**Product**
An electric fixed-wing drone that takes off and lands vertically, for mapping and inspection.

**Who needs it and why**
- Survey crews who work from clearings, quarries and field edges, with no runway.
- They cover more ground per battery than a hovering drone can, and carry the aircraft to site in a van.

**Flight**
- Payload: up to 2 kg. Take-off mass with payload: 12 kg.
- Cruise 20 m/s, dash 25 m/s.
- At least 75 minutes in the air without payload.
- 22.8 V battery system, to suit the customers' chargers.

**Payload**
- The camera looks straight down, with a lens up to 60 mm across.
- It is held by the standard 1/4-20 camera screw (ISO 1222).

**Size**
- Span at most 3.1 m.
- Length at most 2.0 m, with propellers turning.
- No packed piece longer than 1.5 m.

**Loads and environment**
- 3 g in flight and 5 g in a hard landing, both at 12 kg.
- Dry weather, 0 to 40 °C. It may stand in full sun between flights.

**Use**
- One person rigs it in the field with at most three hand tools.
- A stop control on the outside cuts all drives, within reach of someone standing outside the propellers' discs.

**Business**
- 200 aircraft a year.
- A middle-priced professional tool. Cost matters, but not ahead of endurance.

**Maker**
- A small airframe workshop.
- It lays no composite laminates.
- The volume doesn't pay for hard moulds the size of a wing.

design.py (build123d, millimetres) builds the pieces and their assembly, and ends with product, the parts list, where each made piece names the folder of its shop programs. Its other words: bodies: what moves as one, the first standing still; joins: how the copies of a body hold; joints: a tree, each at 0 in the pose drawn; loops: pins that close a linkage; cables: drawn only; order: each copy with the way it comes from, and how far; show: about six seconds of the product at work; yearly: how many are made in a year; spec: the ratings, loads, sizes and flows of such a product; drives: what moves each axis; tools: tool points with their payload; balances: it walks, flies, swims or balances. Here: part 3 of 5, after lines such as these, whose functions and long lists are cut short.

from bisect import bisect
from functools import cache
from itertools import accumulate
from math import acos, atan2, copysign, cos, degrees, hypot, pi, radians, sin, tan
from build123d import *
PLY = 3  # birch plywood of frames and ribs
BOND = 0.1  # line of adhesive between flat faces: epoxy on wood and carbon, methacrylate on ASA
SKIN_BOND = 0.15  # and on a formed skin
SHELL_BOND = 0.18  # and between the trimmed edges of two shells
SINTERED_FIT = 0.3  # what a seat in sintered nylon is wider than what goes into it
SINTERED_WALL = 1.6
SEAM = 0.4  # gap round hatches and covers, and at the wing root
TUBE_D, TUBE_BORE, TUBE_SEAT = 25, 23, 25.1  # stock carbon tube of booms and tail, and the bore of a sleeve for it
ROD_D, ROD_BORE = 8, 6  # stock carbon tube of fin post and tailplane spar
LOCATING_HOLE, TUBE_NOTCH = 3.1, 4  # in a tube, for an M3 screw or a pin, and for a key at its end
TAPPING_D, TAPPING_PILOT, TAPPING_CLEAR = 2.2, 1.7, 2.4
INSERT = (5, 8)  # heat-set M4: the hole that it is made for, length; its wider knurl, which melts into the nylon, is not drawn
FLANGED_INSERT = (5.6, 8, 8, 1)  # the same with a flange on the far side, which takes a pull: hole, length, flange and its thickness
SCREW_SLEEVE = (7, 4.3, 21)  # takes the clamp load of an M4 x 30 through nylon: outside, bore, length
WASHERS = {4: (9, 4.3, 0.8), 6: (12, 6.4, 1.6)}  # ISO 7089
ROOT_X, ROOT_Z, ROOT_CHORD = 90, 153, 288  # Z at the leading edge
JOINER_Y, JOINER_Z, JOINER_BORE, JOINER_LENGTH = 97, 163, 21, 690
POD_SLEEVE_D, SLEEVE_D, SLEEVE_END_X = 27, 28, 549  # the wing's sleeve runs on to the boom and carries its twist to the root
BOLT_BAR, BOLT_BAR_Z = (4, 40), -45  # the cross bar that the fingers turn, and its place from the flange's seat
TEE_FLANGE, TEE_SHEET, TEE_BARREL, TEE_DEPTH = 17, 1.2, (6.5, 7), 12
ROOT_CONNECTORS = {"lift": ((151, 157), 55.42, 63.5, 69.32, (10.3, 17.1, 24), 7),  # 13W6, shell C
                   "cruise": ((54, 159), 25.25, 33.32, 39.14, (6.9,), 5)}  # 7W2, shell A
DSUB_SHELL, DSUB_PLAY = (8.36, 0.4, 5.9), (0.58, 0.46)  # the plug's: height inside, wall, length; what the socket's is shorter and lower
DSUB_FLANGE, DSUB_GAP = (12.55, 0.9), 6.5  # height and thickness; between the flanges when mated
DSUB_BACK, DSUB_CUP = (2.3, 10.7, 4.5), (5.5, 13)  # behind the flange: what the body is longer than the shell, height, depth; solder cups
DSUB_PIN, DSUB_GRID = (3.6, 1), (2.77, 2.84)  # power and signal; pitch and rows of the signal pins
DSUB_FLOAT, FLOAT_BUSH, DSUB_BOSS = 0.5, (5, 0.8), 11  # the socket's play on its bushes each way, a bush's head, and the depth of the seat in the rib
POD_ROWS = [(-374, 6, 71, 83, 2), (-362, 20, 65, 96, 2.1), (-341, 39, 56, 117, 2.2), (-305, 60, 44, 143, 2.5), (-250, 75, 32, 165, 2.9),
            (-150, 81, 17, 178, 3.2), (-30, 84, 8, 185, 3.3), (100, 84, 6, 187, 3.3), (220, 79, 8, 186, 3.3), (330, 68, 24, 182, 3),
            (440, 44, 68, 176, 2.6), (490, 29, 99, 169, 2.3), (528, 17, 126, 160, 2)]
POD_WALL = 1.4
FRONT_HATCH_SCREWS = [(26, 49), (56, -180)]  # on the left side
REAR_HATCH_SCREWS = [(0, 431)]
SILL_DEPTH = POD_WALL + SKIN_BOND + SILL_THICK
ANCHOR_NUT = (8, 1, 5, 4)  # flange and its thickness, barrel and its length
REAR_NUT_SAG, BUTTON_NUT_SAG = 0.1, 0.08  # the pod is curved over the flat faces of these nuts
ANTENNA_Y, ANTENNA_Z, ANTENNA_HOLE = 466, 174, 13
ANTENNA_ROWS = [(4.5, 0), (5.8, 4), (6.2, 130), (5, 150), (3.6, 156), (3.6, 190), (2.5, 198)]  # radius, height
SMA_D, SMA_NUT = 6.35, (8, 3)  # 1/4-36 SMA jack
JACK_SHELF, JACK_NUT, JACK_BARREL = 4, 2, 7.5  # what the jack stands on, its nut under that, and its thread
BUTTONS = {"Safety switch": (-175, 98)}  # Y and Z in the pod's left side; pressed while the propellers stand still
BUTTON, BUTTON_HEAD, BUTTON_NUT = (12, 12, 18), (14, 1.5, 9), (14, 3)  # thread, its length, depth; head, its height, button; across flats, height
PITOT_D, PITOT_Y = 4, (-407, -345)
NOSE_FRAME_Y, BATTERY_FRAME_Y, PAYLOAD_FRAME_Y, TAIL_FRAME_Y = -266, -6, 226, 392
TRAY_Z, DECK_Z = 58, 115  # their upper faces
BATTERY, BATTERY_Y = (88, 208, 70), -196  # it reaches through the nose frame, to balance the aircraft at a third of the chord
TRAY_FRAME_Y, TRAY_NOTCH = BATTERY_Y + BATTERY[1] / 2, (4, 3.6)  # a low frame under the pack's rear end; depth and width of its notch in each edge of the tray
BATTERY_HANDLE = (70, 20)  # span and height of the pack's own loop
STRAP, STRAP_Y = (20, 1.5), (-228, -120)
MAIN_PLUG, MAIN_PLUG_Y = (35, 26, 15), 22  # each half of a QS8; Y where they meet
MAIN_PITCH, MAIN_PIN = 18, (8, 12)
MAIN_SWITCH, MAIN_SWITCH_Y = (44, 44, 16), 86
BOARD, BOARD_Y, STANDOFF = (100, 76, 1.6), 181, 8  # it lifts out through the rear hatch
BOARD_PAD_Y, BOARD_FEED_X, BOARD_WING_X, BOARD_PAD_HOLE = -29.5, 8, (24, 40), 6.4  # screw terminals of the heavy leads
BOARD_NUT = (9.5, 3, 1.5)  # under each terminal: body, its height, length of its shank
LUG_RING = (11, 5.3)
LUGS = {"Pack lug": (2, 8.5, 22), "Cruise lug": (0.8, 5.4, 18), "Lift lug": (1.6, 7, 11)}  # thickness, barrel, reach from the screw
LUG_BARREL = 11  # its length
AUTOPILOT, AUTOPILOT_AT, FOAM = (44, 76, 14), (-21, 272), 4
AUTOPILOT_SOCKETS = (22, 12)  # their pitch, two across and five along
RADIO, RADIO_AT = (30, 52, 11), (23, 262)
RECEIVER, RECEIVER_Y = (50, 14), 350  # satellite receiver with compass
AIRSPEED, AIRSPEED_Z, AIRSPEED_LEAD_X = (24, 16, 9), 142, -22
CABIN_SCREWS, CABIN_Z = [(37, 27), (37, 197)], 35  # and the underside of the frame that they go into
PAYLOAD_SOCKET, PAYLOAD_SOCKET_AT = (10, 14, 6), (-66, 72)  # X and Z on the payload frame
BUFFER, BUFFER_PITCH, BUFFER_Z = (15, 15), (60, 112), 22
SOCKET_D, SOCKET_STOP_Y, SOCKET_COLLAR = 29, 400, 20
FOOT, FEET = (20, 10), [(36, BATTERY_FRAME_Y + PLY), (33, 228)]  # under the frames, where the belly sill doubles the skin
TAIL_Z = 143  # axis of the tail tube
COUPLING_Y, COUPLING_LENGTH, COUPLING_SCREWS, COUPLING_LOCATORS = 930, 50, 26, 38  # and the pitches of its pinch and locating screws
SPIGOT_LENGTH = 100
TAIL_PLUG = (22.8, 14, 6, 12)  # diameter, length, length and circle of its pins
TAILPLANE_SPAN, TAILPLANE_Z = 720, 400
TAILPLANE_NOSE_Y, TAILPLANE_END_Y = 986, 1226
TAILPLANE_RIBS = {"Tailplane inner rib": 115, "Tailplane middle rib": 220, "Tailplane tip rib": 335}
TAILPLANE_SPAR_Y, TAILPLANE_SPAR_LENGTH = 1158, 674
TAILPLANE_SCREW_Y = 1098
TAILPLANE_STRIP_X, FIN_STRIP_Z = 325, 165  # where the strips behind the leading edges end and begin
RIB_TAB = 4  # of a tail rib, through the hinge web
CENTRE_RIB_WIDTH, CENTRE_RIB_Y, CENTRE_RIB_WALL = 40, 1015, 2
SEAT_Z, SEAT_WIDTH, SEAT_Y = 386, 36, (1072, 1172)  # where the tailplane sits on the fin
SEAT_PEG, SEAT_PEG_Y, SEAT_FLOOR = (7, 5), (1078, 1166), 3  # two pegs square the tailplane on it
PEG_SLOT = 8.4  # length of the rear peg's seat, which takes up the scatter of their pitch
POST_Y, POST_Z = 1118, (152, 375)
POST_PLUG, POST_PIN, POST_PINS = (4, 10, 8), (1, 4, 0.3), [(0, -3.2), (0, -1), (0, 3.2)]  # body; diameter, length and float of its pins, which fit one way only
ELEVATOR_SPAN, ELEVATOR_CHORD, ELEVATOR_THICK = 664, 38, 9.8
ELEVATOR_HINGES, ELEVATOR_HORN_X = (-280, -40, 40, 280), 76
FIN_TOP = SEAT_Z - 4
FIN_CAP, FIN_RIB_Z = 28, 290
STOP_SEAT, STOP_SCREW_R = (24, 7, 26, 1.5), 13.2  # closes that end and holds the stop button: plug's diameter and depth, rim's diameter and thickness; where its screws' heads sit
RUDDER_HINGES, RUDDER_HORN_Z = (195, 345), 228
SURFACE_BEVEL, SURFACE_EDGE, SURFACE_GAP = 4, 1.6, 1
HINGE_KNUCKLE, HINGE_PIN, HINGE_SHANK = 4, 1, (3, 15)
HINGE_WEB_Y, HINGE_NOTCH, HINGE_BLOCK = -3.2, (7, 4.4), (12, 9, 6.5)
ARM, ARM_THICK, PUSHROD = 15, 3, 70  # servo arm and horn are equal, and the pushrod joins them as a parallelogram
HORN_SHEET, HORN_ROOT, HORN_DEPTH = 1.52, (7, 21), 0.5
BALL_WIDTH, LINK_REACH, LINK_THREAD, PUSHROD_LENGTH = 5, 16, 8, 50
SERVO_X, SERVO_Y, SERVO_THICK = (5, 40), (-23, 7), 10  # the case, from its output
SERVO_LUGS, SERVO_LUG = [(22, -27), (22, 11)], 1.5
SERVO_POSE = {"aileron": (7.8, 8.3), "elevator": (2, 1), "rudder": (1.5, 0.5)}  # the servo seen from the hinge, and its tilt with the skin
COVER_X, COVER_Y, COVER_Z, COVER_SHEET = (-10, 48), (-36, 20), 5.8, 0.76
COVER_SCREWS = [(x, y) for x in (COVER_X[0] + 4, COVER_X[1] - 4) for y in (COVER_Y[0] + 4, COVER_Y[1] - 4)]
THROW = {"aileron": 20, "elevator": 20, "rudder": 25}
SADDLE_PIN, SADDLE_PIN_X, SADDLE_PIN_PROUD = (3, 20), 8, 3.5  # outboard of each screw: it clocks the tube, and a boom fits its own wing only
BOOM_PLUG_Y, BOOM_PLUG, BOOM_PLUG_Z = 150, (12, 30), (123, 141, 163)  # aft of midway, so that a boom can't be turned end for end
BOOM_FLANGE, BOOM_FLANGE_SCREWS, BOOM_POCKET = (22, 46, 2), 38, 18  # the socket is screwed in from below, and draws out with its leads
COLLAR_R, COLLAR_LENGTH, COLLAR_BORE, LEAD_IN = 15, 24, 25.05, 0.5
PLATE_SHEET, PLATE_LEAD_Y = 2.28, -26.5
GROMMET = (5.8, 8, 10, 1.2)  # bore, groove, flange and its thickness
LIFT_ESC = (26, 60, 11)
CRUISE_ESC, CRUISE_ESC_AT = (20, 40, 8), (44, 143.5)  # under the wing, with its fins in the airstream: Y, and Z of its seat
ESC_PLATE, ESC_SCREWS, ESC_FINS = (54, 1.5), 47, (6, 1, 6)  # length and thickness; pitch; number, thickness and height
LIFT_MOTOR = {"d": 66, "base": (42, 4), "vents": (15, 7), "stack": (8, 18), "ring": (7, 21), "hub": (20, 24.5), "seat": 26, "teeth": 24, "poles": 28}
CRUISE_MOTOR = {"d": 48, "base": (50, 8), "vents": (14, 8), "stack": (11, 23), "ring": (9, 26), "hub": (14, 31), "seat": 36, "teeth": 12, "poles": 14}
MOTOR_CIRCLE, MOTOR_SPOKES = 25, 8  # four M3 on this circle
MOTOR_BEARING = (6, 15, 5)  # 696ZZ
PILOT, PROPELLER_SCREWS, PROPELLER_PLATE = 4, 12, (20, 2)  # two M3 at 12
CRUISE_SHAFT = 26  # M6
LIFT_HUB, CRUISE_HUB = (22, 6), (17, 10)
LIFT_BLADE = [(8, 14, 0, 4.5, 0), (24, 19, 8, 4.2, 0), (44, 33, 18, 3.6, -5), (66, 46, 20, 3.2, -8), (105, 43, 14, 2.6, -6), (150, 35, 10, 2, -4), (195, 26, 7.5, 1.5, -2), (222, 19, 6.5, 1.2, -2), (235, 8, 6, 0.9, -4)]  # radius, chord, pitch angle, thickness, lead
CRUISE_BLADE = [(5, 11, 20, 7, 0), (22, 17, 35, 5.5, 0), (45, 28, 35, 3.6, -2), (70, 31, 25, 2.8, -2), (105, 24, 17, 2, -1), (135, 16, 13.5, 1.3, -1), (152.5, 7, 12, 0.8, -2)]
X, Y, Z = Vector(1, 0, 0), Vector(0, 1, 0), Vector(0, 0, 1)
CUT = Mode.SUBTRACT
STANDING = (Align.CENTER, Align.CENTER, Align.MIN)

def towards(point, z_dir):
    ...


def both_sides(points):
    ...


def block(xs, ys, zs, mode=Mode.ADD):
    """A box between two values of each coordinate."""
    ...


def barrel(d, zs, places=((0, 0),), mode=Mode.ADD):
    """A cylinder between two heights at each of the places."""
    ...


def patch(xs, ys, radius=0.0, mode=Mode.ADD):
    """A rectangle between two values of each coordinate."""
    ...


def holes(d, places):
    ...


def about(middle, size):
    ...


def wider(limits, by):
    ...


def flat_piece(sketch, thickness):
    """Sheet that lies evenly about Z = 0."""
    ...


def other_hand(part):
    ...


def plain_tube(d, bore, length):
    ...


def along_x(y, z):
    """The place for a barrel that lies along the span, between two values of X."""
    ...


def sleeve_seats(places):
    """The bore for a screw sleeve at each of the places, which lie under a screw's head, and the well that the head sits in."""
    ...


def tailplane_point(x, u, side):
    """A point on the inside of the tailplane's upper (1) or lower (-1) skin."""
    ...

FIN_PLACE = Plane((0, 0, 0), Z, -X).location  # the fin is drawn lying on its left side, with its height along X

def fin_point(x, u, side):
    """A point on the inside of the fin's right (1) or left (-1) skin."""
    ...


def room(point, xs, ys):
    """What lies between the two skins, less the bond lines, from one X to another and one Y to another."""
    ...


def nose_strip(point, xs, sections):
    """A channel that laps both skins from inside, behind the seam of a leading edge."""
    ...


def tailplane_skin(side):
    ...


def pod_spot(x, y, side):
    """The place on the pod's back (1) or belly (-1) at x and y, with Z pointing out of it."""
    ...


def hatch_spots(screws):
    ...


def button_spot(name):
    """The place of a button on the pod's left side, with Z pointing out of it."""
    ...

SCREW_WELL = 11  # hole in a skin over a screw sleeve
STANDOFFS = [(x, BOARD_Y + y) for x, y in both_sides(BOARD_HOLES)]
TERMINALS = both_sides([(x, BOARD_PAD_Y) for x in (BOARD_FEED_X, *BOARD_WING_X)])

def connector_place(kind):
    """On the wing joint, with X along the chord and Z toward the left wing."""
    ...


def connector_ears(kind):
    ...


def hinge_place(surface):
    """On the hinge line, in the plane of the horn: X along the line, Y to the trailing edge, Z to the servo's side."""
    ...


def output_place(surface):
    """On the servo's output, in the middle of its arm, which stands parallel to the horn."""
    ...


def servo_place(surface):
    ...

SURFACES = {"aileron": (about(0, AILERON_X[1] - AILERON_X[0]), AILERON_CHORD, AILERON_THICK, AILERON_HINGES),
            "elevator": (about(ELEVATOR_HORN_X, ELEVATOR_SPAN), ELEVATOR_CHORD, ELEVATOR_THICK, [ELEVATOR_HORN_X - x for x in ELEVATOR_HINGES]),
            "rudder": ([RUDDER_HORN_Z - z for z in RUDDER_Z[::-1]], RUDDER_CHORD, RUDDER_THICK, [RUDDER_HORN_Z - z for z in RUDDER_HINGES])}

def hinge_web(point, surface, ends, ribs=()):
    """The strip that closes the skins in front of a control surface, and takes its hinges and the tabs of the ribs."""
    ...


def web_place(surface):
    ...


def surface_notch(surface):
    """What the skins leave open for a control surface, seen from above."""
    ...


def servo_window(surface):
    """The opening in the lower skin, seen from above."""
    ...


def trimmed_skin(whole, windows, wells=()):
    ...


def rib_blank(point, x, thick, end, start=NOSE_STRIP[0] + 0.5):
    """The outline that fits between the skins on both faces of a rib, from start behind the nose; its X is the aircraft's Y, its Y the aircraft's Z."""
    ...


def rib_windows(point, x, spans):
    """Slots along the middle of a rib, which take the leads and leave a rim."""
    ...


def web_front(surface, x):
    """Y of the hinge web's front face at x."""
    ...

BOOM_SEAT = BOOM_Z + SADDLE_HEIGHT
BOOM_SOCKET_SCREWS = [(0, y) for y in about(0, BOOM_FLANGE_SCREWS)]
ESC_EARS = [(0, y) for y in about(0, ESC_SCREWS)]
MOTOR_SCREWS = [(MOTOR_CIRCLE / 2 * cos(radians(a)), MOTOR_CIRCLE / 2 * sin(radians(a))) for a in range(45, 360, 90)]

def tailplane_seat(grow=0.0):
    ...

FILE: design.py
def make_fin_cap():
    under, screw, post = FIN_TOP + SKIN_BOND, along_x(TAILPLANE_SCREW_Y, 0), along_x(POST_Y, 0)
    with BuildPart() as cap:
        extrude(FIN_PLACE.inverse() * (Plane.XY.offset(SEAT_Z) * tailplane_seat()), amount=SEAT_Z - under, dir=-X)
        for y in SEAT_PEG_Y:
            barrel(SEAT_PEG[0], (SEAT_Z, SEAT_Z + SEAT_PEG[1]), along_x(y, 0))
        chamfer(cap.edges().group_by(Axis.X)[-1], 1)
        add(room(fin_point, (FIN_TOP - FIN_CAP, under + 0.5), (fin_point(FIN_TOP, 0.06, 1).Y, web_front("rudder", 0) - BOND)))
        barrel(ROD_D + SINTERED_FIT, (TAIL_Z, POST_Z[1]), post, CUT)
        barrel(POST_PLUG[0], (TAIL_Z, SEAT_Z), post, CUT)  # way of the elevator's lead
        block((SEAT_Z - POST_PLUG[2], SEAT_Z), about(POST_Y, POST_PLUG[1] + 2 * BOND), about(0, POST_PLUG[0] + 2 * BOND), CUT)
        barrel(FLANGED_INSERT[0], (TAIL_Z, SEAT_Z), screw, CUT)
        barrel(FLANGED_INSERT[2] + SEAM, (TAIL_Z, SEAT_Z - FLANGED_INSERT[1]), screw, CUT)  # the insert goes in from below
    return cap.part


def tail_rib(point, x, surface, rod):
    """It is threaded on a tube at rod, and its tab goes through the hinge web."""
    web = web_front(surface, x)
    with BuildSketch() as rib:
        add(rib_blank(point, x, PLY, web - BOND))
        patch(about(web, 2 * PLY), about(rod[1], RIB_TAB))
        holes(ROD_D + 2 * BOND, [rod])
    return rib.sketch


def make_stop_seat():  # comes out aft with the button and its nut
    plug, depth, rim, thick = STOP_SEAT
    with BuildPart() as seat:
        barrel(plug, (-depth, 0))
        barrel(rim, (0, thick))
        barrel(BUTTON[0] + 2 * BOND, (-depth, thick), mode=CUT)
        barrel(TAPPING_PILOT, about(0, plug), [towards((0, 0, -depth / 2), Y)], CUT)  # a screw from each side
    return seat.part


def make_fin_rib():
    return flat_piece(tail_rib(fin_point, FIN_RIB_Z, "rudder", (POST_Y, 0)), PLY)


def make_fin_nose_strip():
    return nose_strip(fin_point, (FIN_STRIP_Z, FIN_TOP - FIN_CAP - 1), 3)


def make_tailplane_nose_strip():
    return nose_strip(tailplane_point, (BOND, TAILPLANE_STRIP_X), 37)


def make_rudder_web():
    return hinge_web(fin_point, "rudder", wider(SURFACES["rudder"][0], SURFACE_GAP), [RUDDER_HORN_Z - FIN_RIB_Z])


TAILPLANE_WELLS = [(0, TAILPLANE_SCREW_Y)]


def make_upper_tailplane_skin():
    return trimmed_skin(tailplane_skin(1), [surface_notch("elevator")], TAILPLANE_WELLS)


def make_lower_tailplane_skin():
    return trimmed_skin(tailplane_skin(-1), [surface_notch("elevator"), servo_window("elevator"), tailplane_seat(SEAM)])


def tailplane_rib(name):
    x, spar = TAILPLANE_RIBS[name], (TAILPLANE_SPAR_Y, TAILPLANE_Z)
    with BuildSketch() as rib:
        if x < ELEVATOR_SPAN / 2:
            add(tail_rib(tailplane_point, x, "elevator", spar))
            rib_windows(tailplane_point, x, [(tailplane_point(x, 0, 1).Y + 22, TAILPLANE_SPAR_Y - 24)])
        else:  # it butts on the end of the web
            add(rib_blank(tailplane_point, x, PLY, TAILPLANE_END_Y - 14, 1.5))
            holes(ROD_D + 2 * BOND, [spar])
    return flat_piece(rib.sketch, PLY)


def make_tailplane_inner_rib():
    return tailplane_rib("Tailplane inner rib")


def make_tailplane_middle_rib():
    return tailplane_rib("Tailplane middle rib")


def make_tailplane_tip_rib():
    return tailplane_rib("Tailplane tip rib")


def make_elevator_web():
    ribs = [ELEVATOR_HORN_X + way * x for x in TAILPLANE_RIBS.values() if x < ELEVATOR_SPAN / 2 for way in (1, -1)]
    return hinge_web(tailplane_point, "elevator", wider(SURFACES["elevator"][0], SURFACE_GAP + 0.3), ribs)


TAILPLANE_SEAT = Location((0, TAILPLANE_SCREW_Y, SEAT_Z + SCREW_SLEEVE[2]))  # under the screw's head


def peg_seats(grow=0.0):
    """The front peg places the tailplane in a round hole; the rear one only squares it, in a slot along the chord."""
    width = SEAT_PEG[0] + 2 * (BOND + grow)
    with BuildSketch(Plane.XY.offset(SEAT_Z)) as seats:
        with Locations((0, SEAT_PEG_Y[0])):
            Circle(width / 2)
        with Locations((0, SEAT_PEG_Y[1])):
            SlotOverall(PEG_SLOT + 2 * grow, width, rotation=90)
    return seats.sketch


def make_centre_rib():
    across, ys, heights = about(0, CENTRE_RIB_WIDTH), (CENTRE_RIB_Y, web_front("elevator", 0) - BOND), about(TAILPLANE_Z, 60)
    floor, spar = SEAT_Z + SEAT_FLOOR, along_x(TAILPLANE_SPAR_Y, TAILPLANE_Z)
    with BuildPart() as tray:  # stands through the lower skin
        extrude(Plane.XY.offset(SEAT_Z) * tailplane_seat(), amount=TAILPLANE_Z - 4 - SEAT_Z)
        extrude(Plane.XY.offset(floor) * tailplane_seat(-CENTRE_RIB_WALL), amount=TAILPLANE_Z - floor, mode=CUT)
        extrude(peg_seats(SINTERED_WALL - BOND), amount=SEAT_PEG[1] + 2)
        barrel(SCREW_WELL + 4, (SEAT_Z, TAILPLANE_Z), TAILPLANE_WELLS)
        block(about(0, SEAT_WIDTH), about(TAILPLANE_SCREW_Y, 4), (SEAT_Z, TAILPLANE_Z))
        block(about(0, POST_PLUG[0] + 4), about(POST_Y, POST_PLUG[1] + 4), (SEAT_Z, SEAT_Z + POST_PLUG[2]))
    with BuildPart() as rib:
        block(across, ys, heights)
        block(wider(across, -CENTRE_RIB_WALL - BOND), wider(ys, -CENTRE_RIB_WALL), heights, CUT)
        block(across, about(TAILPLANE_SCREW_Y, 4), heights)
        barrel(SCREW_WELL + 4, heights, TAILPLANE_WELLS)
        barrel(ROD_D + 2 * SINTERED_WALL, across, spar)
        add(room(tailplane_point, wider(across, 3), wider(ys, 3)), mode=Mode.INTERSECT)
        add(tray.part)
        extrude(peg_seats(), amount=SEAT_PEG[1] + 0.5, mode=CUT)
        block(about(0, POST_PLUG[0] + 2 * BOND), about(POST_Y, POST_PLUG[1] + 2 * BOND), (SEAT_Z, TAILPLANE_Z), CUT)
        block((0, across[1]), about(POST_Y - 4, 16), (TAILPLANE_Z - 4, TAILPLANE_Z + 4), CUT)  # way of the servo lead
        sleeve_seats([TAILPLANE_SEAT])
        barrel(ROD_D + SINTERED_FIT, across, spar, CUT)
    return rib.part


# ======== Bought parts ========


def make_joiner():
    with BuildPart() as joiner:
        barrel(TUBE_D, (0, JOINER_LENGTH))
        chamfer(joiner.edges().filter_by(GeomType.CIRCLE), 1)
        barrel(JOINER_BORE, (0, JOINER_LENGTH), mode=CUT)
    return joiner.part


def joiner_sleeve(d, length):
    with BuildPart() as sleeve:
        add(plain_tube(d, TUBE_SEAT, length))
        chamfer(sleeve.edges().filter_by(GeomType.CIRCLE).group_by(SortBy.RADIUS)[0], LEAD_IN)
    return sleeve.part


def make_pod_sleeve():
    return joiner_sleeve(POD_SLEEVE_D, 2 * (ROOT_X - BOND))


def make_wing_sleeve():
    return joiner_sleeve(SLEEVE_D, SLEEVE_END_X - ROOT_X - BOND)

def keyed_tube(length, screw):
    """Along Z, with X up. Its maker notches both ends underneath and drills it on top in one setting, which sets the fin upright."""
    with BuildPart() as tube:
        add(plain_tube(TUBE_D, TUBE_BORE, length))
        for z in (0, length):
            block((-TUBE_D, 0), about(0, TUBE_NOTCH), about(z, 2 * TUBE_NOTCH), CUT)
        barrel(LOCATING_HOLE, (0, TUBE_D), along_x(0, screw), CUT)
    return tube.part


def make_tail_tube():
    return keyed_tube(COUPLING_Y - SOCKET_STOP_Y, COUPLING_Y - SOCKET_STOP_Y - COUPLING_LOCATORS / 2)


def make_fin_spigot():
    return keyed_tube(SPIGOT_LENGTH, COUPLING_LOCATORS / 2)


def make_fin_post():
    return plain_tube(ROD_D, ROD_BORE, POST_Z[1] - POST_Z[0])


def make_tailplane_spar():
    return plain_tube(ROD_D, ROD_BORE, TAILPLANE_SPAR_LENGTH)


def bearing_heights(motor):
    return 3, motor["ring"][1] - 2 - MOTOR_BEARING[2]


def motor_base(motor):
    (d, height), (_, outside, width), (low, high) = motor["base"], MOTOR_BEARING, bearing_heights(motor)
    with BuildPart() as base:
        barrel(d, (0, height))
        chamfer(base.edges().group_by(Axis.Z)[0], 0.6)
        barrel(outside + 4, (0, high + width))  # bearing tube
        barrel(outside - 2, (0, high), mode=CUT)
        barrel(outside, (0, low + width), mode=CUT)
        barrel(outside, (high, high + width), mode=CUT)
        barrel(3, (0, height), MOTOR_SCREWS, CUT)  # M3
        with PolarLocations(motor["vents"][0], 4):
            Cylinder(motor["vents"][1] / 2, 2 * height, mode=CUT)  # cooling air and leads
    return base.part


def motor_stator(motor):
    tips, (low, high), tube = motor["d"] / 2 - 3.5, motor["stack"], MOTOR_BEARING[1] / 2 + 2
    yoke = max(tube + 1.5, 0.62 * tips)
    coil = 2 * yoke * tan(pi / motor["teeth"]) - 0.4
    with BuildPart() as stator:
        with BuildSketch(Plane.XY.offset(low)):
            Circle(yoke + 0.3)
            Circle(tube, mode=CUT)
            with PolarLocations(tips - 0.7, motor["teeth"]):
                Rectangle(1, 1.6 * pi * tips / motor["teeth"])  # tooth tips
        extrude(amount=high - low)
        with PolarLocations((yoke + tips - 1) / 2, motor["teeth"]), Locations((0, 0, (low + high) / 2)):
            Box(tips - 1 - yoke, coil, high - low + 4)  # coils
    return stator.part


def motor_ring(motor):
    (low, high), inside = motor["ring"], motor["d"] / 2 - 1.3
    with BuildPart() as ring:
        barrel(motor["d"], (low, high))
        barrel(2 * inside, (low, high), mode=CUT)
        with PolarLocations(inside - 0.7, motor["poles"]), Locations((0, 0, sum(motor["stack"]) / 2)):
            Box(1.8, 1.5 * pi * inside / motor["poles"], motor["stack"][1] - motor["stack"][0])  # magnets
    return ring.part


def motor_cap(motor):
    """The bell's spoked top with the shaft and its retainer."""
    r, top, seat, hub, crown = motor["d"] / 2, motor["ring"][1], motor["seat"], motor["hub"][0] / 2, motor["hub"][1]
    with BuildPart() as cap:
        with BuildSketch(Plane.XZ):
            Polygon((0, top - 0.5), (hub, top - 0.5), (hub, crown - 2.3), (r - 2.5, top + 0.3), (r - 2.5, top), (r, top), (r - 0.8, top + 1.6), (hub, crown), (hub, seat), (0, seat), align=None)
        revolve()
        with BuildSketch():
            Circle(r - 2.6)
            Circle(hub + 1, mode=CUT)
            with PolarLocations(r / 2, MOTOR_SPOKES):
                Rectangle(r, 2.6, mode=CUT)
        extrude(amount=seat, mode=CUT)
        barrel(MOTOR_BEARING[0], (1, top))
        barrel(9, (1, bearing_heights(motor)[0] - BOND))
        barrel(9, (top - 2 + BOND, top))
    return cap.part


def make_motor_bearing():
    bore, outside, width = MOTOR_BEARING
    with BuildPart() as bearing:
        barrel(outside, (0, width))
        barrel(bore + 0.04, (0, width), mode=CUT)
        with BuildSketch(Plane.XY, Plane.XY.offset(width)):
            Circle(outside / 2 - 1.2)
            Circle(bore / 2 + 1.4, mode=CUT)
        extrude(amount=0.3, both=True, mode=CUT)  # shields
    return bearing.part


def make_lift_motor_base():
    return motor_base(LIFT_MOTOR)


def make_lift_motor_stator():
    return motor_stator(LIFT_MOTOR)


def make_lift_motor_ring():
    return motor_ring(LIFT_MOTOR)


HUB_SCREWS = [(x, 0) for x in about(0, PROPELLER_SCREWS)]


def make_lift_motor_cap():
    seat = LIFT_MOTOR["seat"]
    with BuildPart() as cap:
        add(motor_cap(LIFT_MOTOR))
        barrel(PILOT, (seat, seat + LIFT_HUB[1] + 1))
        barrel(3, (seat - 5, seat), HUB_SCREWS, CUT)  # M3
    return cap.part


def make_cruise_motor_base():
    return motor_base(CRUISE_MOTOR)


def make_cruise_motor_stator():
    return motor_stator(CRUISE_MOTOR)


def make_cruise_motor_ring():
    return motor_ring(CRUISE_MOTOR)


def make_cruise_motor_cap():
    with BuildPart() as cap:
        add(motor_cap(CRUISE_MOTOR))
        barrel(6, (CRUISE_MOTOR["seat"], CRUISE_MOTOR["seat"] + CRUISE_SHAFT))  # M6
        chamfer(cap.edges().group_by(Axis.Z)[-1], 0.6)
    return cap.part


def propeller(rows, hub, bore, screws=()):
    """Two blades that pull toward +Z when they turn anticlockwise."""
    sections = []
    for radius, chord, angle, thick, lead in rows:
        plane = Plane((radius, lead, hub[1] / 2), (0, cos(radians(angle)), sin(radians(angle))), X)
        nose, tail = (chord / 2, 0), (-chord / 2, 0)
        faces = [Edge.make_spline([nose, (0.42 * chord, 0.62 * rise), (0.15 * chord, rise), (-0.2 * chord, 0.7 * rise), tail]) for rise in (0.65 * thick, -0.35 * thick)]
        sections.append(plane * Wire(faces))
    blade = Solid.make_loft(sections)
    with BuildPart() as screw:
        barrel(hub[0], (0, hub[1]))
        with PolarLocations(0, 2):
            add(blade)
        barrel(bore + BOND, (-1, hub[1] + 1), mode=CUT)
        if screws:
            barrel(3.2, (-1, hub[1] + 1), screws, CUT)
    return screw.part


@cache
def make_lift_propeller_ccw():
    return propeller(LIFT_BLADE, LIFT_HUB, PILOT, HUB_SCREWS)


def make_lift_propeller_cw():
    return other_hand(make_lift_propeller_ccw())


@cache
def make_cruise_propeller_ccw():
    return propeller(CRUISE_BLADE, CRUISE_HUB, 6)


def make_cruise_propeller_cw():
    return other_hand(make_cruise_propeller_ccw())


def make_propeller_plate():
    with BuildPart() as plate:
        barrel(PROPELLER_PLATE[0], (0, PROPELLER_PLATE[1]))
        chamfer(plate.edges().group_by(Axis.Z)[-1], 0.5)
        barrel(PILOT + BOND, (0, PROPELLER_PLATE[1]), mode=CUT)
        barrel(3.2, (0, PROPELLER_PLATE[1]), HUB_SCREWS, CUT)
    return plate.part


def case(size, radius=2):
    with BuildPart() as box:
        with BuildSketch():
            RectangleRounded(size[0], size[1], radius)
        extrude(amount=size[2])
        chamfer(box.edges().group_by(Axis.Z)[-1], radius / 3)
    return box.part


def make_lift_controller():
    with BuildPart() as unit:
        add(case(LIFT_ESC))
        with Locations((0, LIFT_ESC[1] / 6, LIFT_ESC[2])), GridLocations(4, 0, 5, 1):
            Box(2, LIFT_ESC[1] / 2, 4, mode=CUT)  # cooling fins
    return unit.part


def make_cruise_controller():
    (length, thick), (fins, fin, tall) = ESC_PLATE, ESC_FINS
    with BuildPart() as unit:
        add(case(CRUISE_ESC))
        with BuildSketch():  # heat sink
            RectangleRounded(CRUISE_ESC[0] + 3, length, 3)
            holes(TAPPING_CLEAR, ESC_EARS)
        extrude(amount=-thick)
        with Locations((0, 0, -thick - tall / 2)), GridLocations(CRUISE_ESC[0] / (fins - 1), 0, fins, 1):
            Box(fin, CRUISE_ESC[1], tall)
    return unit.part


def make_battery():
    with BuildPart() as pack:
        Box(*BATTERY, align=STANDING)
        fillet(pack.edges(), 3)
        with BuildSketch(Plane.XZ):  # carrying loop
            for grow, mode in ((0, Mode.ADD), (-STRAP[1], CUT)):
                patch(wider(about(0, BATTERY_HANDLE[0]), grow), wider(about(BATTERY[2], 2 * BATTERY_HANDLE[1]), grow), 15 + grow, mode)
        extrude(amount=STRAP[0] / 2, both=True)
    return pack.part


def make_battery_strap():
    with BuildSketch() as band:
        for grow, mode in ((STRAP[1], Mode.ADD), (0, CUT)):
            patch(wider(about(0, BATTERY[0]), grow), wider((TRAY_Z - PLY, TRAY_Z + BATTERY[2]), grow), 2.5 + grow, mode)
    return flat_piece(band.sketch, STRAP[0])


def main_plug_half():
    with BuildPart() as half:
        with BuildSketch() as face:
            Rectangle(MAIN_PLUG[0], MAIN_PLUG[2])
            chamfer(face.vertices().group_by(Axis.X)[0], 4)  # key
        extrude(amount=MAIN_PLUG[1])
    return half.part


MAIN_PINS = [(x, 0) for x in about(0, MAIN_PITCH)]


def make_battery_plug():
    with BuildPart() as plug:
        add(main_plug_half())
        barrel(MAIN_PIN[0], (0, MAIN_PIN[1] + 1), MAIN_PINS, CUT)
    return plug.part


def make_battery_socket():
    with BuildPart() as socket:
        with Locations((0, 0, -MAIN_PLUG[1])):
            add(main_plug_half())
        barrel(MAIN_PIN[0], (0, MAIN_PIN[1]), MAIN_PINS)
    return socket.part


def make_autopilot():
    with BuildPart() as unit:
        add(case(AUTOPILOT, 4))
        with Locations((0, 0, AUTOPILOT[2])), GridLocations(*AUTOPILOT_SOCKETS, 2, 5):
            Box(14, 5, 8, mode=CUT)  # keyed sockets
    return unit.part


def make_autopilot_foam():
    return case((AUTOPILOT[0] - 4, AUTOPILOT[1] - 4, FOAM), 1)


def make_radio():
    return case(RADIO)


def make_payload_socket():
    return case(PAYLOAD_SOCKET, 1)


def make_receiver():
    with BuildPart() as puck:
        barrel(RECEIVER[0], (0, RECEIVER[1]))
        fillet(puck.edges().group_by(Axis.Z)[-1], 5)
    return puck.part


def make_main_switch():
    return case(MAIN_SWITCH)


def make_push_button():
    (thread, length, depth), (head, height, button) = BUTTON, BUTTON_HEAD
    with BuildPart() as unit:
        barrel(head, (0, height))
        chamfer(unit.edges().group_by(Axis.Z)[-1], 0.8)
        barrel(button, (0, height + 0.3))
        barrel(thread, (-length, 0))  # M12 x 0.75
        barrel(thread - 2, (-depth, 0))
    return unit.part


def make_button_nut():
    return hexagon(*BUTTON_NUT, BUTTON[0])


def cable_lug(name, upright=False):
    """The ring lies on Z = 0, the barrel toward -Y."""
    thick, outside, reach = LUGS[name]
    mouth = towards((0, -reach, LUG_BARREL + thick), -Z) if upright else towards((0, -reach, outside / 2), Y)
    with BuildPart() as lug:
        with BuildSketch():
            Circle(LUG_RING[0] / 2)
            patch(about(0, 0.8 * outside), (0, -reach if upright else LUG_BARREL - reach - 1))
            holes(LUG_RING[1], [(0, 0)])
        extrude(amount=thick)
        barrel(outside, (0, LUG_BARREL + thick * upright), [mouth])
    return lug.part


def make_pack_lug():
    return cable_lug("Pack lug")


def make_cruise_lug():
    return cable_lug("Cruise lug")


def make_lift_lug():
    return cable_lug("Lift lug", upright=True)


def make_board_nut():
    body, height, shank = BOARD_NUT
    with BuildPart() as nut:
        barrel(body, (0, height))
        barrel(BOARD_PAD_HOLE, (-shank, 0))
        barrel(5, (-shank, height), mode=CUT)  # M5
    return nut.part


HOSE_PITCH, NIPPLE = 4, (2, 5)


def make_airspeed_sensor():
    with BuildPart() as sensor:
        add(case(AIRSPEED))
        barrel(NIPPLE[0], (0, AIRSPEED[2] + NIPPLE[1]), [(x, 0) for x in about(0, HOSE_PITCH)])
    return sensor.part


def make_pitot_tube():
    length = PITOT_Y[1] - PITOT_Y[0]
    with BuildPart() as probe:
        barrel(PITOT_D, (0, length))
        chamfer(probe.edges().group_by(Axis.Z)[-1], 4, 1)
        barrel(1.2, (0, length), mode=CUT)
    return probe.part


def make_antenna_jack():
    with BuildPart() as jack:
        with BuildSketch():
            RegularPolygon(SMA_NUT[0] / 2, 6, major_radius=False)
        extrude(amount=SMA_NUT[1])
        barrel(SMA_D, (-JACK_BARREL, SMA_NUT[1] + 6))
    return jack.part


def make_jack_nut():
    return hexagon(SMA_NUT[0], JACK_NUT, SMA_D)


def make_antenna():
    with BuildPart() as whip:
        with BuildSketch(Plane.XZ):
            Polygon((0, 0), *ANTENNA_ROWS, (0, ANTENNA_ROWS[-1][1] + 1), align=None)
        revolve()
        barrel(SMA_D, (0, 7), mode=CUT)
    return whip.part


def d_shape(length, height, radius):
    with BuildSketch() as shape:
        Trapezoid(length + 2 * radius * (1 / tan(radians(40)) - 1), height, 80)
        fillet(shape.vertices(), radius)
    return shape.sketch


def root_connector(kind, plug):
    """One half, with the wing joint at Z = 0: the plug lies above it, the socket below."""
    (_, shell, _, flange, power, signals), (height, wall, long), way = ROOT_CONNECTORS[kind], DSUB_SHELL, 1 if plug else -1
    face, back = way * DSUB_GAP / 2, way * (DSUB_GAP / 2 + DSUB_FLANGE[1])
    pins = both_sides([(x, 0) for x in power]), [((k - (signals - 1) / 2) * DSUB_GRID[0] / 2, (k % 2 - 0.5) * DSUB_GRID[1]) for k in range(signals)]
    with BuildPart() as half:
        block(about(0, flange), about(0, DSUB_FLANGE[0]), (face, back))
        fillet(half.edges().filter_by(Axis.Z), 1)
        block(about(0, shell + DSUB_BACK[0]), about(0, DSUB_BACK[1]), (back, back + way * DSUB_BACK[2]))
        barrel(DSUB_CUP[0], (back, back + way * DSUB_CUP[1]), pins[0])
        if plug:
            extrude(Plane.XY.offset(face) * d_shape(shell + 2 * wall, height + 2 * wall, 2.5 + wall), amount=long, dir=-Z)
            extrude(Plane.XY.offset(face) * d_shape(shell, height, 2.5), amount=long, dir=-Z, mode=CUT)
            for d, places in zip(DSUB_PIN, pins):
                barrel(d, (face, face - long + 0.5), places)
        else:
            extrude(Plane.XY.offset(face) * d_shape(shell - DSUB_PLAY[0], height - DSUB_PLAY[1], 2.3), amount=long + 0.2, dir=Z)
            barrel(FLOAT_BUSH[0], (face, face + FLOAT_BUSH[1]), connector_ears(kind))
            for d, places in zip(DSUB_PIN, pins):
                barrel(d + BOND, (face, face + DSUB_GAP), places, CUT)
        barrel(3.1 if plug else TAPPING_CLEAR, (0, back), connector_ears(kind), CUT)
    return half.part


def make_root_plug():
    return root_connector("lift", True)


def make_cruise_plug():
    return root_connector("cruise", True)


def make_root_socket():
    return root_connector("lift", False)


def make_cruise_socket():
    return root_connector("cruise", False)


BOOM_PINS = [((0, -9.5), 6, 7), ((0, 9.5), 6, 7), *(((x, y), 1.2, 6) for x in (-3.5, -1) for y in (-1.5, 1.5)), ((3, 0), 3, 10)]  # place, diameter, length; the last is the key


def make_boom_plug():
    with BuildPart() as plug:
        with BuildSketch():
            RectangleRounded(*BOOM_PLUG, 3)
        extrude(amount=BOOM_PLUG_Z[0] - BOOM_PLUG_Z[1])
        for place, d, length in BOOM_PINS:
            barrel(d, (0, length), [place])
    return plug.part


def make_boom_socket():
    with BuildPart() as socket:
        with BuildSketch(Plane.XY.offset(BOND)):
            RectangleRounded(*BOOM_PLUG, 3)
        extrude(amount=BOOM_PLUG_Z[2] - BOOM_PLUG_Z[1])
        with BuildSketch(Plane.XY.offset(BOOM_SEAT - BOOM_PLUG_Z[1])):
            RectangleRounded(*BOOM_FLANGE[:2], 3)
            holes(TAPPING_CLEAR, BOOM_SOCKET_SCREWS)
        extrude(amount=-BOOM_FLANGE[2])
        for place, d, length in BOOM_PINS:
            barrel(d + 2 * SINTERED_FIT, (0, length + 1), [place], CUT)  # its sprung contacts float
    return socket.part


TAIL_PINS = [(TAIL_PLUG[3] / 2 * cos(radians(a)), TAIL_PLUG[3] / 2 * sin(radians(a))) for a in range(0, 360, 60)]


def make_fin_plug():
    with BuildPart() as plug:
        barrel(TAIL_PLUG[0], (BOND, TAIL_PLUG[1]))
        barrel(2, (-TAIL_PLUG[2], 1), TAIL_PINS)
        block(about(0, 3), (8, 10), (-TAIL_PLUG[2], 1))  # key
        block((BOND - TUBE_D / 2, 0), about(0, TUBE_NOTCH - 2 * BOND), (BOND, TUBE_NOTCH))  # lug in the tube's notch
    return plug.part


def make_tail_tube_socket():
    with BuildPart() as socket:
        barrel(TAIL_PLUG[0], (-TAIL_PLUG[1], 0))
        block((BOND - TUBE_D / 2, 0), about(0, TUBE_NOTCH - 2 * BOND), (-TUBE_NOTCH, 0))  # lug in the tube's notch
        barrel(2 + SINTERED_FIT, (-TAIL_PLUG[2] - 1, 0), TAIL_PINS, CUT)
        block(about(0, 3 + 2 * SINTERED_FIT), wider((8, 10), SINTERED_FIT), (-TAIL_PLUG[2] - 1, 0), CUT)
    return socket.part


def make_post_plug():
    with BuildPart() as plug:
        block(about(0, POST_PLUG[0]), about(0, POST_PLUG[1]), (-POST_PLUG[2], 0))
        barrel(POST_PIN[0], (0, POST_PIN[1]), POST_PINS)
    return plug.part


def make_tailplane_socket():
    with BuildPart() as socket:
        block(about(0, POST_PLUG[0]), about(0, POST_PLUG[1]), (3 * BOND, POST_PLUG[2]))
        barrel(POST_PIN[0] + 2 * POST_PIN[2], (0, POST_PIN[1] + 1), POST_PINS, CUT)
    return socket.part


ALONG_HINGE = [towards((0, 0, 0), X)]
SPLINE = 5


def make_servo_case():
    with BuildPart() as servo:
        block(SERVO_X, SERVO_Y, about(0, SERVO_THICK))
        chamfer(servo.edges().filter_by(Axis.X), 1)
        block(about(SERVO_LUGS[0][0], 7), wider((SERVO_LUGS[0][1], SERVO_LUGS[1][1]), 3), about(0, SERVO_LUG))
        barrel(TAPPING_CLEAR, about(0, SERVO_LUG), SERVO_LUGS, CUT)
        barrel(9, (SERVO_X[0] - 2, SERVO_X[0]), ALONG_HINGE)  # output bearing
        barrel(SPLINE + BOND, (0, SERVO_X[0] + 6), ALONG_HINGE, CUT)
    return servo.part


def make_servo_arm():
    with BuildPart() as arm:
        with BuildSketch(Plane.YZ):
            Circle(4)
            with Locations((0, ARM / 2)):
                SlotCenterToCenter(ARM, 6, rotation=90)
            holes(2, [(0, ARM)])  # M2
        extrude(amount=ARM_THICK / 2, both=True)
        barrel(SPLINE, (0, SERVO_X[0] + 5.9), ALONG_HINGE)
    return arm.part


def make_link_ball():
    with BuildPart() as ball:
        Sphere(2.4)
        barrel(3.2, about(0, BALL_WIDTH), ALONG_HINGE)
        barrel(2.05, about(0, BALL_WIDTH), ALONG_HINGE, CUT)
    return ball.part


def make_ball_link():
    along = [towards((0, 0, 0), Y)]
    with BuildPart() as link:
        barrel(7, about(0, 2.6), ALONG_HINGE)
        block(about(0, 2.6), (0, 7), about(0, 3.6))
        barrel(4, (6, LINK_REACH), along)
        Sphere(2.44, mode=CUT)
        barrel(2, (LINK_REACH - LINK_THREAD, LINK_REACH), along, CUT)  # M2
    return link.part


def make_pushrod():
    with BuildPart() as rod:
        barrel(2, (-PUSHROD_LENGTH, 0))
    return rod.part


def make_hinge_fixed_half():
    with BuildPart() as half:
        barrel(HINGE_KNUCKLE, about(0, 1.6), ALONG_HINGE)
        block(about(0, 1.6), (HINGE_WEB_Y, 0), about(0, 2.4))
        barrel(HINGE_SHANK[0], (-HINGE_SHANK[1], HINGE_WEB_Y + 0.2), [towards((0, 0, 0), Y)])
        barrel(HINGE_PIN, about(0, 4.6), ALONG_HINGE)
    return half.part


def make_hinge_moving_half():
    with BuildPart() as half:
        barrel(HINGE_KNUCKLE, about(0, 4.4), ALONG_HINGE)
        block(about(0, 4.4), (0, HINGE_NOTCH[1] - 0.3), about(0, 2.4))
        block(about(0, 1.8), (-HINGE_KNUCKLE, HINGE_KNUCKLE / 2 + 0.4), about(0, 2 * HINGE_KNUCKLE), CUT)
        barrel(HINGE_SHANK[0], (HINGE_NOTCH[1] - 1, HINGE_SHANK[1]), [towards((0, 0, 0), Y)])
        barrel(HINGE_PIN + 0.06, about(0, 4.4), ALONG_HINGE, CUT)
    return half.part


BUFFER_PLATE, BUFFER_STUD = 1.5, 10


def make_buffer_plate():
    with BuildPart() as plate:
        barrel(BUFFER[0] - 0.6, (0, BUFFER_PLATE))
        barrel(4, (-BUFFER_STUD, 0))  # M4
    return plate.part


def make_buffer_rubber():
    with BuildPart() as rubber:
        barrel(BUFFER[0], (BUFFER_PLATE, BUFFER[1] - BUFFER_PLATE))
    return rubber.part


def make_grommet():
    bore, groove, flange, lip = GROMMET
    with BuildPart() as ring:
        barrel(flange, wider(about(0, PLATE_SHEET), lip))
        barrel(flange, about(0, PLATE_SHEET), mode=CUT)
        barrel(groove, about(0, PLATE_SHEET))
        barrel(bore, about(0, flange), mode=CUT)
    return ring.part


def make_foot():
    with BuildPart() as foot:
        with Locations((0, 0, -FOOT[1])):
            Cone(0.42 * FOOT[0], FOOT[0] / 2, FOOT[1], align=STANDING)
    return foot.part


def make_tee_nut():
    with BuildPart() as nut:
        barrel(TEE_FLANGE, (0, TEE_SHEET))
        barrel(TEE_BARREL[0], (-TEE_BARREL[1], 0))
        barrel(5, (-TEE_BARREL[1], TEE_SHEET), mode=CUT)  # M5
    return nut.part


def hexagon(across, height, bore, bevel=0.3):
    with BuildPart() as nut:
        barrel(1.16 * across, (0, height))
        chamfer(nut.edges().filter_by(GeomType.CIRCLE), bevel)
        with BuildSketch():
            RegularPolygon(across / 2, 6, major_radius=False)
            Circle(bore / 2, mode=CUT)
        extrude(amount=height, mode=Mode.INTERSECT)
    return nut.part


def make_standoff():
    return hexagon(5.5, STANDOFF, 3)


def make_nut_m2():
    return hexagon(4, 1.6, 2, 0.25)


def lock_nut(d, across, flats, height):
    with BuildPart() as nut:
        add(hexagon(across, flats, d, d / 10))
        barrel(0.94 * across, (flats, height))
        chamfer(nut.edges().group_by(Axis.Z)[-1], 0.07 * across)
        barrel(d, (0, height), mode=CUT)
    return nut.part


def make_lock_nut_m4():
    return lock_nut(4, 7, 3.2, 5)


def make_lock_nut_m6():
    return lock_nut(6, 10, 5.2, 7)


def make_washer_m4():
    return plain_tube(*WASHERS[4])


def make_washer_m6():
    return plain_tube(*WASHERS[6])


def make_insert():
    with BuildPart() as bush:
        barrel(INSERT[0], (-INSERT[1], 0))
        barrel(4, (-INSERT[1], 0), mode=CUT)  # M4
    return bush.part


def make_flanged_insert():
    hole, length, flange, thick = FLANGED_INSERT
    with BuildPart() as bush:
        barrel(hole, (-length, 0))
        barrel(flange, (0, thick))
        barrel(4, (-length, thick), mode=CUT)  # M4
    return bush.part


def spring_pin(d, length):
    with BuildPart() as pin:
        barrel(d, (-length, 0))
        chamfer(pin.edges().filter_by(GeomType.CIRCLE), 0.1 * d)
        barrel(0.6 * d, (-length, 0), mode=CUT)
        block(about(0, 0.12 * d), (-d, 0), (-length, 0), CUT)
    return pin.part


def make_saddle_pin():
    return spring_pin(*SADDLE_PIN)


def make_cross_bar():
    return spring_pin(*BOLT_BAR)


def make_anchor_nut():
    flange, sheet, boss, length = ANCHOR_NUT
    with BuildPart() as nut:
        barrel(flange, (0, sheet))
        barrel(boss, (0, length))
        barrel(3, (0, length), mode=CUT)  # M3
    return nut.part


# standard and thread: the head's outline from its seat outward, and the key
HEADS = {("ISO4762", 2): ([(1.9, 0), (1.9, 1.8), (1.7, 2)], 1.5), ("ISO4762", 3): ([(2.75, 0), (2.75, 2.7), (2.5, 3)], 2.5),
         ("ISO7380", 3): ([(2.85, 0), (2.85, 0.3), (2.3, 1.1), (1.3, 1.65)], 2), ("ISO7380", 4): ([(3.8, 0), (3.8, 0.4), (3.1, 1.4), (1.7, 2.2)], 2.5),
         ("ISO7380", 5): ([(4.75, 0), (4.75, 0.4), (4.3, 1.1), (1.9, 2.75)], 3),
         ("ISO10642", 3): ([(1.5, -1.86), (3.36, 0)], 2), ("TAPPING", TAPPING_D): ([(2.1, 0), (2.1, 1), (1.4, 1.8)], 1.3)}


def make_screw(standard, d, length):
    head, key = HEADS[standard, d]
    top, tip = head[-1][1], 0.8 * d if standard == "TAPPING" else 0.12 * d
    with BuildPart() as screw:
        with BuildSketch(Plane.XZ):
            Polygon((0, -length), (max(d / 2 - tip, 0.2), -length), (d / 2, tip - length), *[(d / 2, 0)] * (head[0][1] == 0), *head, (0, top), align=None)
        revolve()
        with BuildSketch(Plane.XY.offset(top)):
            if standard == "TAPPING":
                Rectangle(2, 0.5)
                Rectangle(0.5, 2)
            else:
                RegularPolygon(key / 2, 6, major_radius=False)
        extrude(amount=-0.35 * d, mode=CUT)
    return screw.part


# ======== Where each piece goes, what holds it, and in which order ========

PLACES, BODIES, JOINS, SCREWS = {}, {"airframe": []}, [], {}
JOINTS, LOOPS, DRIVES = [], [], []
HERE, OVER = Location(), Rotation(180, 0, 0)
SIDES = {"left": 1, "right": -1}
SCREW_NAMES = {"ISO4762": "Cap screw", "ISO7380": "Button screw", "ISO10642": "Countersunk screw", "TAPPING": "Tapping screw"}


def triple(vector):
    return [round(v, 5) for v in vector]


def at(x=0.0, y=0.0, z=0.0):
    return Location((x, y, z))


def across(y):
    """For a flat piece that stands across the aircraft."""
    return Plane.XZ.offset(-y).location


def lengthwise(x):
    """For a flat piece that stands along the aircraft."""
    return Plane.YZ.offset(x).location


def sided(way, place, even="x"):
    """A place on the left (1), or its mirror image on the right (-1) for a piece that is even in its own x, y or z."""
    if way > 0:
        return place
    plane = Plane(place)
    origin, x, z = (Vector(-v.X, v.Y, v.Z) for v in (plane.origin, plane.x_dir, plane.z_dir))
    return Plane(origin, -x if even == "x" else x, -z if even == "z" else z).location


def copy(piece, place=HERE, bonded=(), body="airframe"):
    """One more copy of a piece, bonded to the copies named."""
    PLACES.setdefault(piece, []).append(place)
    name = f"{piece}-{len(PLACES[piece])}"
    BODIES.setdefault(body, []).append(name)
    JOINS.extend([name, other, "glue"] for other in bonded)
    return name


def put(names, way=None, travel=0.0, **more):
    return {"put": [names] if isinstance(names, str) else list(names), **({"from": triple(way), "travel": travel} if travel else {}), **more}


def group(name, steps, way=None, travel=0.0, **more):
    return [{"group": name, "steps": steps}, put("@" + name, way, travel, **more)]


def fit(piece, places, travel, bonded=(), body="airframe"):
    """Copies that each come in along their own Z; those that come the same way share a step."""
    steps = {}
    for place in places:
        way = Plane(place).z_dir
        steps.setdefault(tuple(triple(way)), put([], way, travel))["put"].append(copy(piece, place, bonded, body))
    return list(steps.values())


def screw(standard, d, length, places, body="airframe"):
    """A machine screw that has no self-locking nut goes in with thread locker."""
    piece = f"{SCREW_NAMES[standard]} {'' if standard == 'TAPPING' else 'M'}{d}x{length}"
    SCREWS[piece] = standard, d, length
    return fit(piece, places, length + 2, body=body)


def spread(place, points, z=0.0):
    return [place * at(x, y, z) for x, y in points]


def pressed(piece, places, travel, host):
    """Pins, and inserts that go in hot and hold by their knurl."""
    steps = fit(piece, places, travel)
    JOINS.extend([name, host, "press"] for step in steps for name in step["put"])
    return steps


def hinge(name, on, moves, place, axis, throw=None):
    JOINTS.append({"name": name, "type": "hinge", "on": on, "moves": moves, "at": triple(place.position), "axis": triple(axis), **({"range": [-throw, throw]} if throw else {})})


def motor(kind, name, place, turn, angle, drive):
    """An outrunner on its mounting face; turn: 1 anticlockwise seen from the propeller. Gives its step and the propeller's seat."""
    size = LIFT_MOTOR if kind == "Lift" else CRUISE_MOTOR
    bell = place * Rotation(0, 0, angle)
    fixed = [copy(f"{kind} motor {part}", place) for part in ("base", "stator")] + [copy(f"{kind} motor bearing", place * at(z=z)) for z in bearing_heights(size)]
    turning = [copy(f"{kind} motor {part}", bell, body=name) for part in ("ring", "cap")]
    hinge(name, "airframe", name, place, Plane(place).z_dir * turn)
    DRIVES.append({"joint": name, "by": [fixed[1], turning[0]], **drive})
    return put(fixed + turning, Plane(place).z_dir, 20), bell * at(z=size["seat"])


LIFT_DRIVE = {"rated": 0.9, "peak": 1.4, "speed": 42000}  # 340 rpm/V: 0.028 N m per A, 32 A and 50 A
CRUISE_DRIVE = {"rated": 0.43, "peak": 0.65, "speed": 54000}  # 450 rpm/V: 0.021 N m per A, 20 A and 31 A
SERVO_DRIVE = {"rated": 0.3, "peak": 0.8, "speed": 500}


def hinged_web(surface, way, bonded, frame=HERE):
    """The steps that bond the blocks to a hinge web, the web, and its blocks."""
    web = copy(f"{surface.capitalize()} web", sided(way, frame * web_place(surface), "z"), bonded)
    line = frame * hinge_place(surface)
    blocks = [copy("Hinge block", sided(way, line * at(x)), [web]) for x in SURFACES[surface][3]]
    return [put(web), put(blocks, -Plane(sided(way, line)).y_dir, 10)], web, blocks


def control_run(surface, name, way, web, blocks, frame=HERE):
    """A control surface on its hinges, and the servo, cover and pushrod that work it."""
    line, output, bay = (frame * place(surface) for place in (hinge_place, output_place, servo_place))
    pivot, arm, rod = f"{name} hinge", f"{name} arm", f"{name} pushrod"
    along, aft, out = (getattr(Plane(sided(way, line)), key) for key in ("x_dir", "y_dir", "z_dir"))
    inward = along * way  # from the ball links to the arm and horn
    flap = copy(surface.capitalize(), sided(way, line), body=name)
    steps = [put(flap)]
    for x, boss in zip(SURFACES[surface][3], blocks):
        spot = sided(way, line * at(x))
        steps.append(put([copy("Hinge fixed half", spot, [web, boss]), copy("Hinge moving half", spot, [flap], name)], -aft, 20))
    steps = group(name, steps, aft, 25)

    case, lever = copy("Servo case", sided(way, bay, "z")), copy("Servo arm", sided(way, output, "y"), body=arm)
    bay = [sided(way, place) for place in spread(bay, SERVO_LUGS, SERVO_LUG / 2)], [sided(way, place) for place in spread(bay, COVER_SCREWS, COVER_Z + COVER_SHEET)], bay
    opening = Plane(bay[0][0]).z_dir
    steps += [put([case, lever], opening, 20), *screw("TAPPING", TAPPING_D, 6.5, bay[0]),
              put(copy("Servo cover", sided(way, bay[2] * at(z=COVER_Z + COVER_SHEET / 2), "z")), opening, 20), *screw("TAPPING", TAPPING_D, 6.5, bay[1])]

    slope = Rotation(-SERVO_POSE[surface][0], 0, 0)
    eyes = [place * at(-(thick + BALL_WIDTH) / 2, 0, ARM) * slope for place, thick in ((output, ARM_THICK), (line, HORN_SHEET))]
    heads = [sided(way, eye * towards((-BALL_WIDTH / 2, 0, 0), -X)) for eye in eyes]
    run = Plane(sided(way, eyes[0])).y_dir
    links = [put(copy("Pushrod", sided(way, eyes[0] * towards((0, (PUSHROD + PUSHROD_LENGTH) / 2, 0), Y)), body=rod))]
    for eye, body, side in ((eyes[0], arm, -1), (eyes[1] * OVER, name, 1)):
        links.append(put(copy("Nut M2", sided(way, eye * towards((0, LINK_REACH, 0), Y)), body=rod), run * side, 10))
        links.append(put([copy("Ball link", sided(way, eye), body=rod), copy("Link ball", sided(way, eye), body=body)], run * side, 10))
    links += [put(copy("Horn", sided(way, line * Plane.YZ.location, "z"), [flap], name), inward, 6), *screw("ISO4762", 2, 10, heads[1:], name),
              *fit("Nut M2", [heads[1] * at(z=-BALL_WIDTH - HORN_SHEET) * OVER], 5, body=name)]
    steps += [*group(rod, links, out, 20), *screw("ISO4762", 2, 8, heads[:1], arm)]  # the horn is bonded in with its pushrod on

    hinge(name, "airframe", arm, sided(way, output), along, THROW[surface])
    hinge(rod, arm, rod, sided(way, eyes[0]), along)
    hinge(pivot, "airframe", name, sided(way, line), along)
    LOOPS.append({"between": [rod, name], "at": triple(sided(way, eyes[1]).position), "axis": triple(along)})
    DRIVES.append({"joint": name, "by": [case, lever], **SERVO_DRIVE})
    return steps


def root_connectors(way, half):
    """The plugs of a wing or the sockets of the pod, each screwed in from the joint's face."""
    steps = []
    for kind, name in zip(ROOT_CONNECTORS, ("Root", "Cruise")):
        place = sided(way, connector_place(kind))
        seat = place * (at(z=DSUB_GAP / 2) * OVER if half == "plug" else at(z=FLOAT_BUSH[1] - DSUB_GAP / 2))
        steps += [put(copy(f"{name} {half}", place), Plane(seat).z_dir, 20), *screw("TAPPING", TAPPING_D, 6.5, spread(seat, connector_ears(kind)))]
    return steps


BOARD_TOP = DECK_Z + STANDOFF + BOARD[2]
AUTOPILOT_Z = DECK_Z + FOAM
MAIN_PLUG_Z = DECK_Z + MAIN_PLUG[2] / 2

def pod_core():
    """Frames, trays, seam strips, sills and electronics. Gives the steps, the copies that the shells are bonded to, and of these the wing frame and the tail socket."""
    frames = [copy("Nose frame", across(NOSE_FRAME_Y))]
    steps, trays = [put(frames[0])], []
    for tray, z, frame, y in (("Battery tray", TRAY_Z, "Battery frame", BATTERY_FRAME_Y), ("Deck", DECK_Z, "Payload frame", PAYLOAD_FRAME_Y), ("Tail deck", DECK_Z, "Tail frame", TAIL_FRAME_Y)):
        shelves = [copy(tray, at(z=z - PLY / 2), frames[-1:])]
        trays.append(shelves[0])
        steps.append(put(shelves[0], Y, 8))
        if tray == "Deck":
            shelves.append(copy("Cabin frame", bonded=frames[-1:]))
            steps += group("cabin frame", [put(shelves[1]), *pressed("Flanged insert", spread(at(z=CABIN_Z + FLANGED_INSERT[1]), both_sides(CABIN_SCREWS)), 10, shelves[1])], Y, 8)
        frames.append(copy(frame, across(y), shelves))
        steps.append(put(frames[-1], Y, 8))
    battery_tray, deck, tail_deck = trays
    socket, hanger = copy("Tail socket", bonded=frames[3:]), copy("Wing frame", bonded=[deck])
    nut = copy("Jack nut", at(0, ANTENNA_Y, ANTENNA_Z - JACK_SHELF - JACK_NUT) * Rotation(0, 0, 30))
    steps += [*group("tail socket", [put(socket), put(nut, path=[[0, 1.5 - ANTENNA_HOLE, 0], [20, 0, 0]]), *fit("Antenna jack", [at(0, ANTENNA_Y, ANTENNA_Z)], 20)], Y, 12)]

    posts, foam = spread(at(z=DECK_Z), STANDOFFS), copy("Autopilot foam", at(*AUTOPILOT_AT, DECK_Z), [tail_deck])
    steps += [*fit("Standoff", posts, 10), *screw("ISO7380", 3, 6, [post * at(z=-PLY) * OVER for post in posts]), put(foam, Z, 10)]
    for piece, place, host in (("Autopilot", at(*AUTOPILOT_AT, AUTOPILOT_Z), foam), ("Radio", at(*RADIO_AT, DECK_Z), tail_deck), ("Receiver", at(0, RECEIVER_Y, DECK_Z), tail_deck),
                               ("Main switch", at(0, MAIN_SWITCH_Y, DECK_Z), deck), ("Airspeed sensor", across(NOSE_FRAME_Y - PLY / 2) * at(0, AIRSPEED_Z), frames[0]),
                               ("Payload socket", across(PAYLOAD_FRAME_Y - PLY / 2) * at(*PAYLOAD_SOCKET_AT), frames[2])):
        steps += fit(piece, [place], 15, [host])  # on mounting tape, which peels off for a change
    steps += [put(copy("Battery socket", across(MAIN_PLUG_Y) * at(0, MAIN_PLUG_Z), [deck]), Z, 15), put(hanger, Z, 25)]

    tray_frame, laps = copy("Tray frame", across(TRAY_FRAME_Y), [battery_tray]), []
    steps.append(put(tray_frame, -Z, 8))
    for piece, hosts, way in (("Nose seam strip", frames[:1], -Y), ("Front keel strip", frames[:2], -Z), ("Rear keel strip", frames[2:3], -Z), ("Belly sill", frames[1:3], -Z)):
        laps.append(copy(piece, bonded=hosts))
        steps.append(put(laps[-1], way, 40))
    for piece, screws, host, sag in (("Front sill", FRONT_HATCH_SCREWS, frames[0], 0), ("Rear sill", REAR_HATCH_SCREWS, socket, REAR_NUT_SAG)):
        laps.append(copy(piece, bonded=[host]))
        steps += group(piece.lower(), [put(laps[-1]), *fit("Anchor nut", [spot * at(z=-SILL_DEPTH - SHELL_BOND - sag) * OVER for spot in hatch_spots(screws)], 8, laps[-1:])], Z, 40)
    return steps, frames + laps + [tray_frame, hanger, socket], hanger, socket


def power_board():
    """The board comes in through the rear hatch, and the heavy leads are screwed to it."""
    board, top = copy("Power board", at(0, BOARD_Y, DECK_Z + STANDOFF)), at(0, BOARD_Y, BOARD_TOP)
    nuts = pressed("Board nut", [spot * OVER for spot in spread(top, TERMINALS, -BOARD[2])], 5, board)
    feeds, wings = TERMINALS[:2], TERMINALS[2:]
    steps = [*group("power board", [put(board), *nuts], Z, 70), *screw("ISO7380", 3, 5, spread(at(z=BOARD_TOP), STANDOFFS))]
    for piece, places in (("Pack lug", feeds), ("Cruise lug", wings)):  # their barrels reach under the rear sill
        steps.append(put([copy(piece, spot) for spot in spread(top, places)], path=[[0, 0, 15], [0, 20, 0], [0, 0, 55]]))
    steps += fit("Lift lug", [spot * Rotation(0, 0, 180) for spot in spread(top, wings, LUGS["Cruise lug"][0])], 70)
    return steps + screw("ISO7380", 5, 8, spread(top, feeds, LUGS["Pack lug"][0]) + spread(top, wings, LUGS["Cruise lug"][0] + LUGS["Lift lug"][0]))


def pod():
    steps, core, hanger, socket = pod_core()
    shells, ribs = [], []
    for side, way in SIDES.items():
        shells.append(copy(f"{side.capitalize()} pod shell", bonded=core + shells))
        ribs.append(copy(f"{side.capitalize()} stub rib", bonded=shells[-1:]))
        shell = [put(shells[-1]), put(ribs[-1], X * -way, ROOT_X + 10)]
        for name in BUTTONS if way > 0 else ():
            shell += [*fit(name, [button_spot(name)], 20), *fit("Button nut", [button_spot(name) * at(z=-POD_WALL - BUTTON_NUT_SAG) * OVER], 20)]
        steps += [*group(f"{side} shell", shell, X * way, ROOT_X + 10), *root_connectors(way, "socket")]
    # The sleeves of pod and wings cure while a joiner holds them in line
    steps.append(put(copy("Pod sleeve", towards((BOND - ROOT_X, JOINER_Y, JOINER_Z), X), [*ribs, hanger]), X, 2 * ROOT_X + 5))
    nose = across(POD_ROWS[0][0] - SKIN_BOND) * at(0, NOSE_Z)
    steps += fit("Nose bush", [nose], 15, shells)
    steps += fit("Pitot tube", [across(PITOT_Y[1]) * at(0, NOSE_Z)], 45, steps[-1]["put"])
    tube = copy("Tail tube", towards((0, SOCKET_STOP_Y, TAIL_Z), Y), [socket])
    steps += [put(tube, Y, POD_ROWS[-1][0] - SOCKET_STOP_Y + 5), *fit("Tail tube socket", [TAIL_JOINT], 20, [tube]), *power_board()]
    for x, y in both_sides(FEET):
        spot = pod_spot(x, y, -1)
        steps.append(put(copy("Foot", spot * OVER, [shells[x < 0]]), Plane(spot).z_dir, 10))
    return steps + fit("Antenna", [at(0, ANTENNA_Y, ANTENNA_Z + SMA_NUT[1])], 10), tube


BOOM_SCREW_Z = BOOM_SEAT + SCREW_SLEEVE[2]
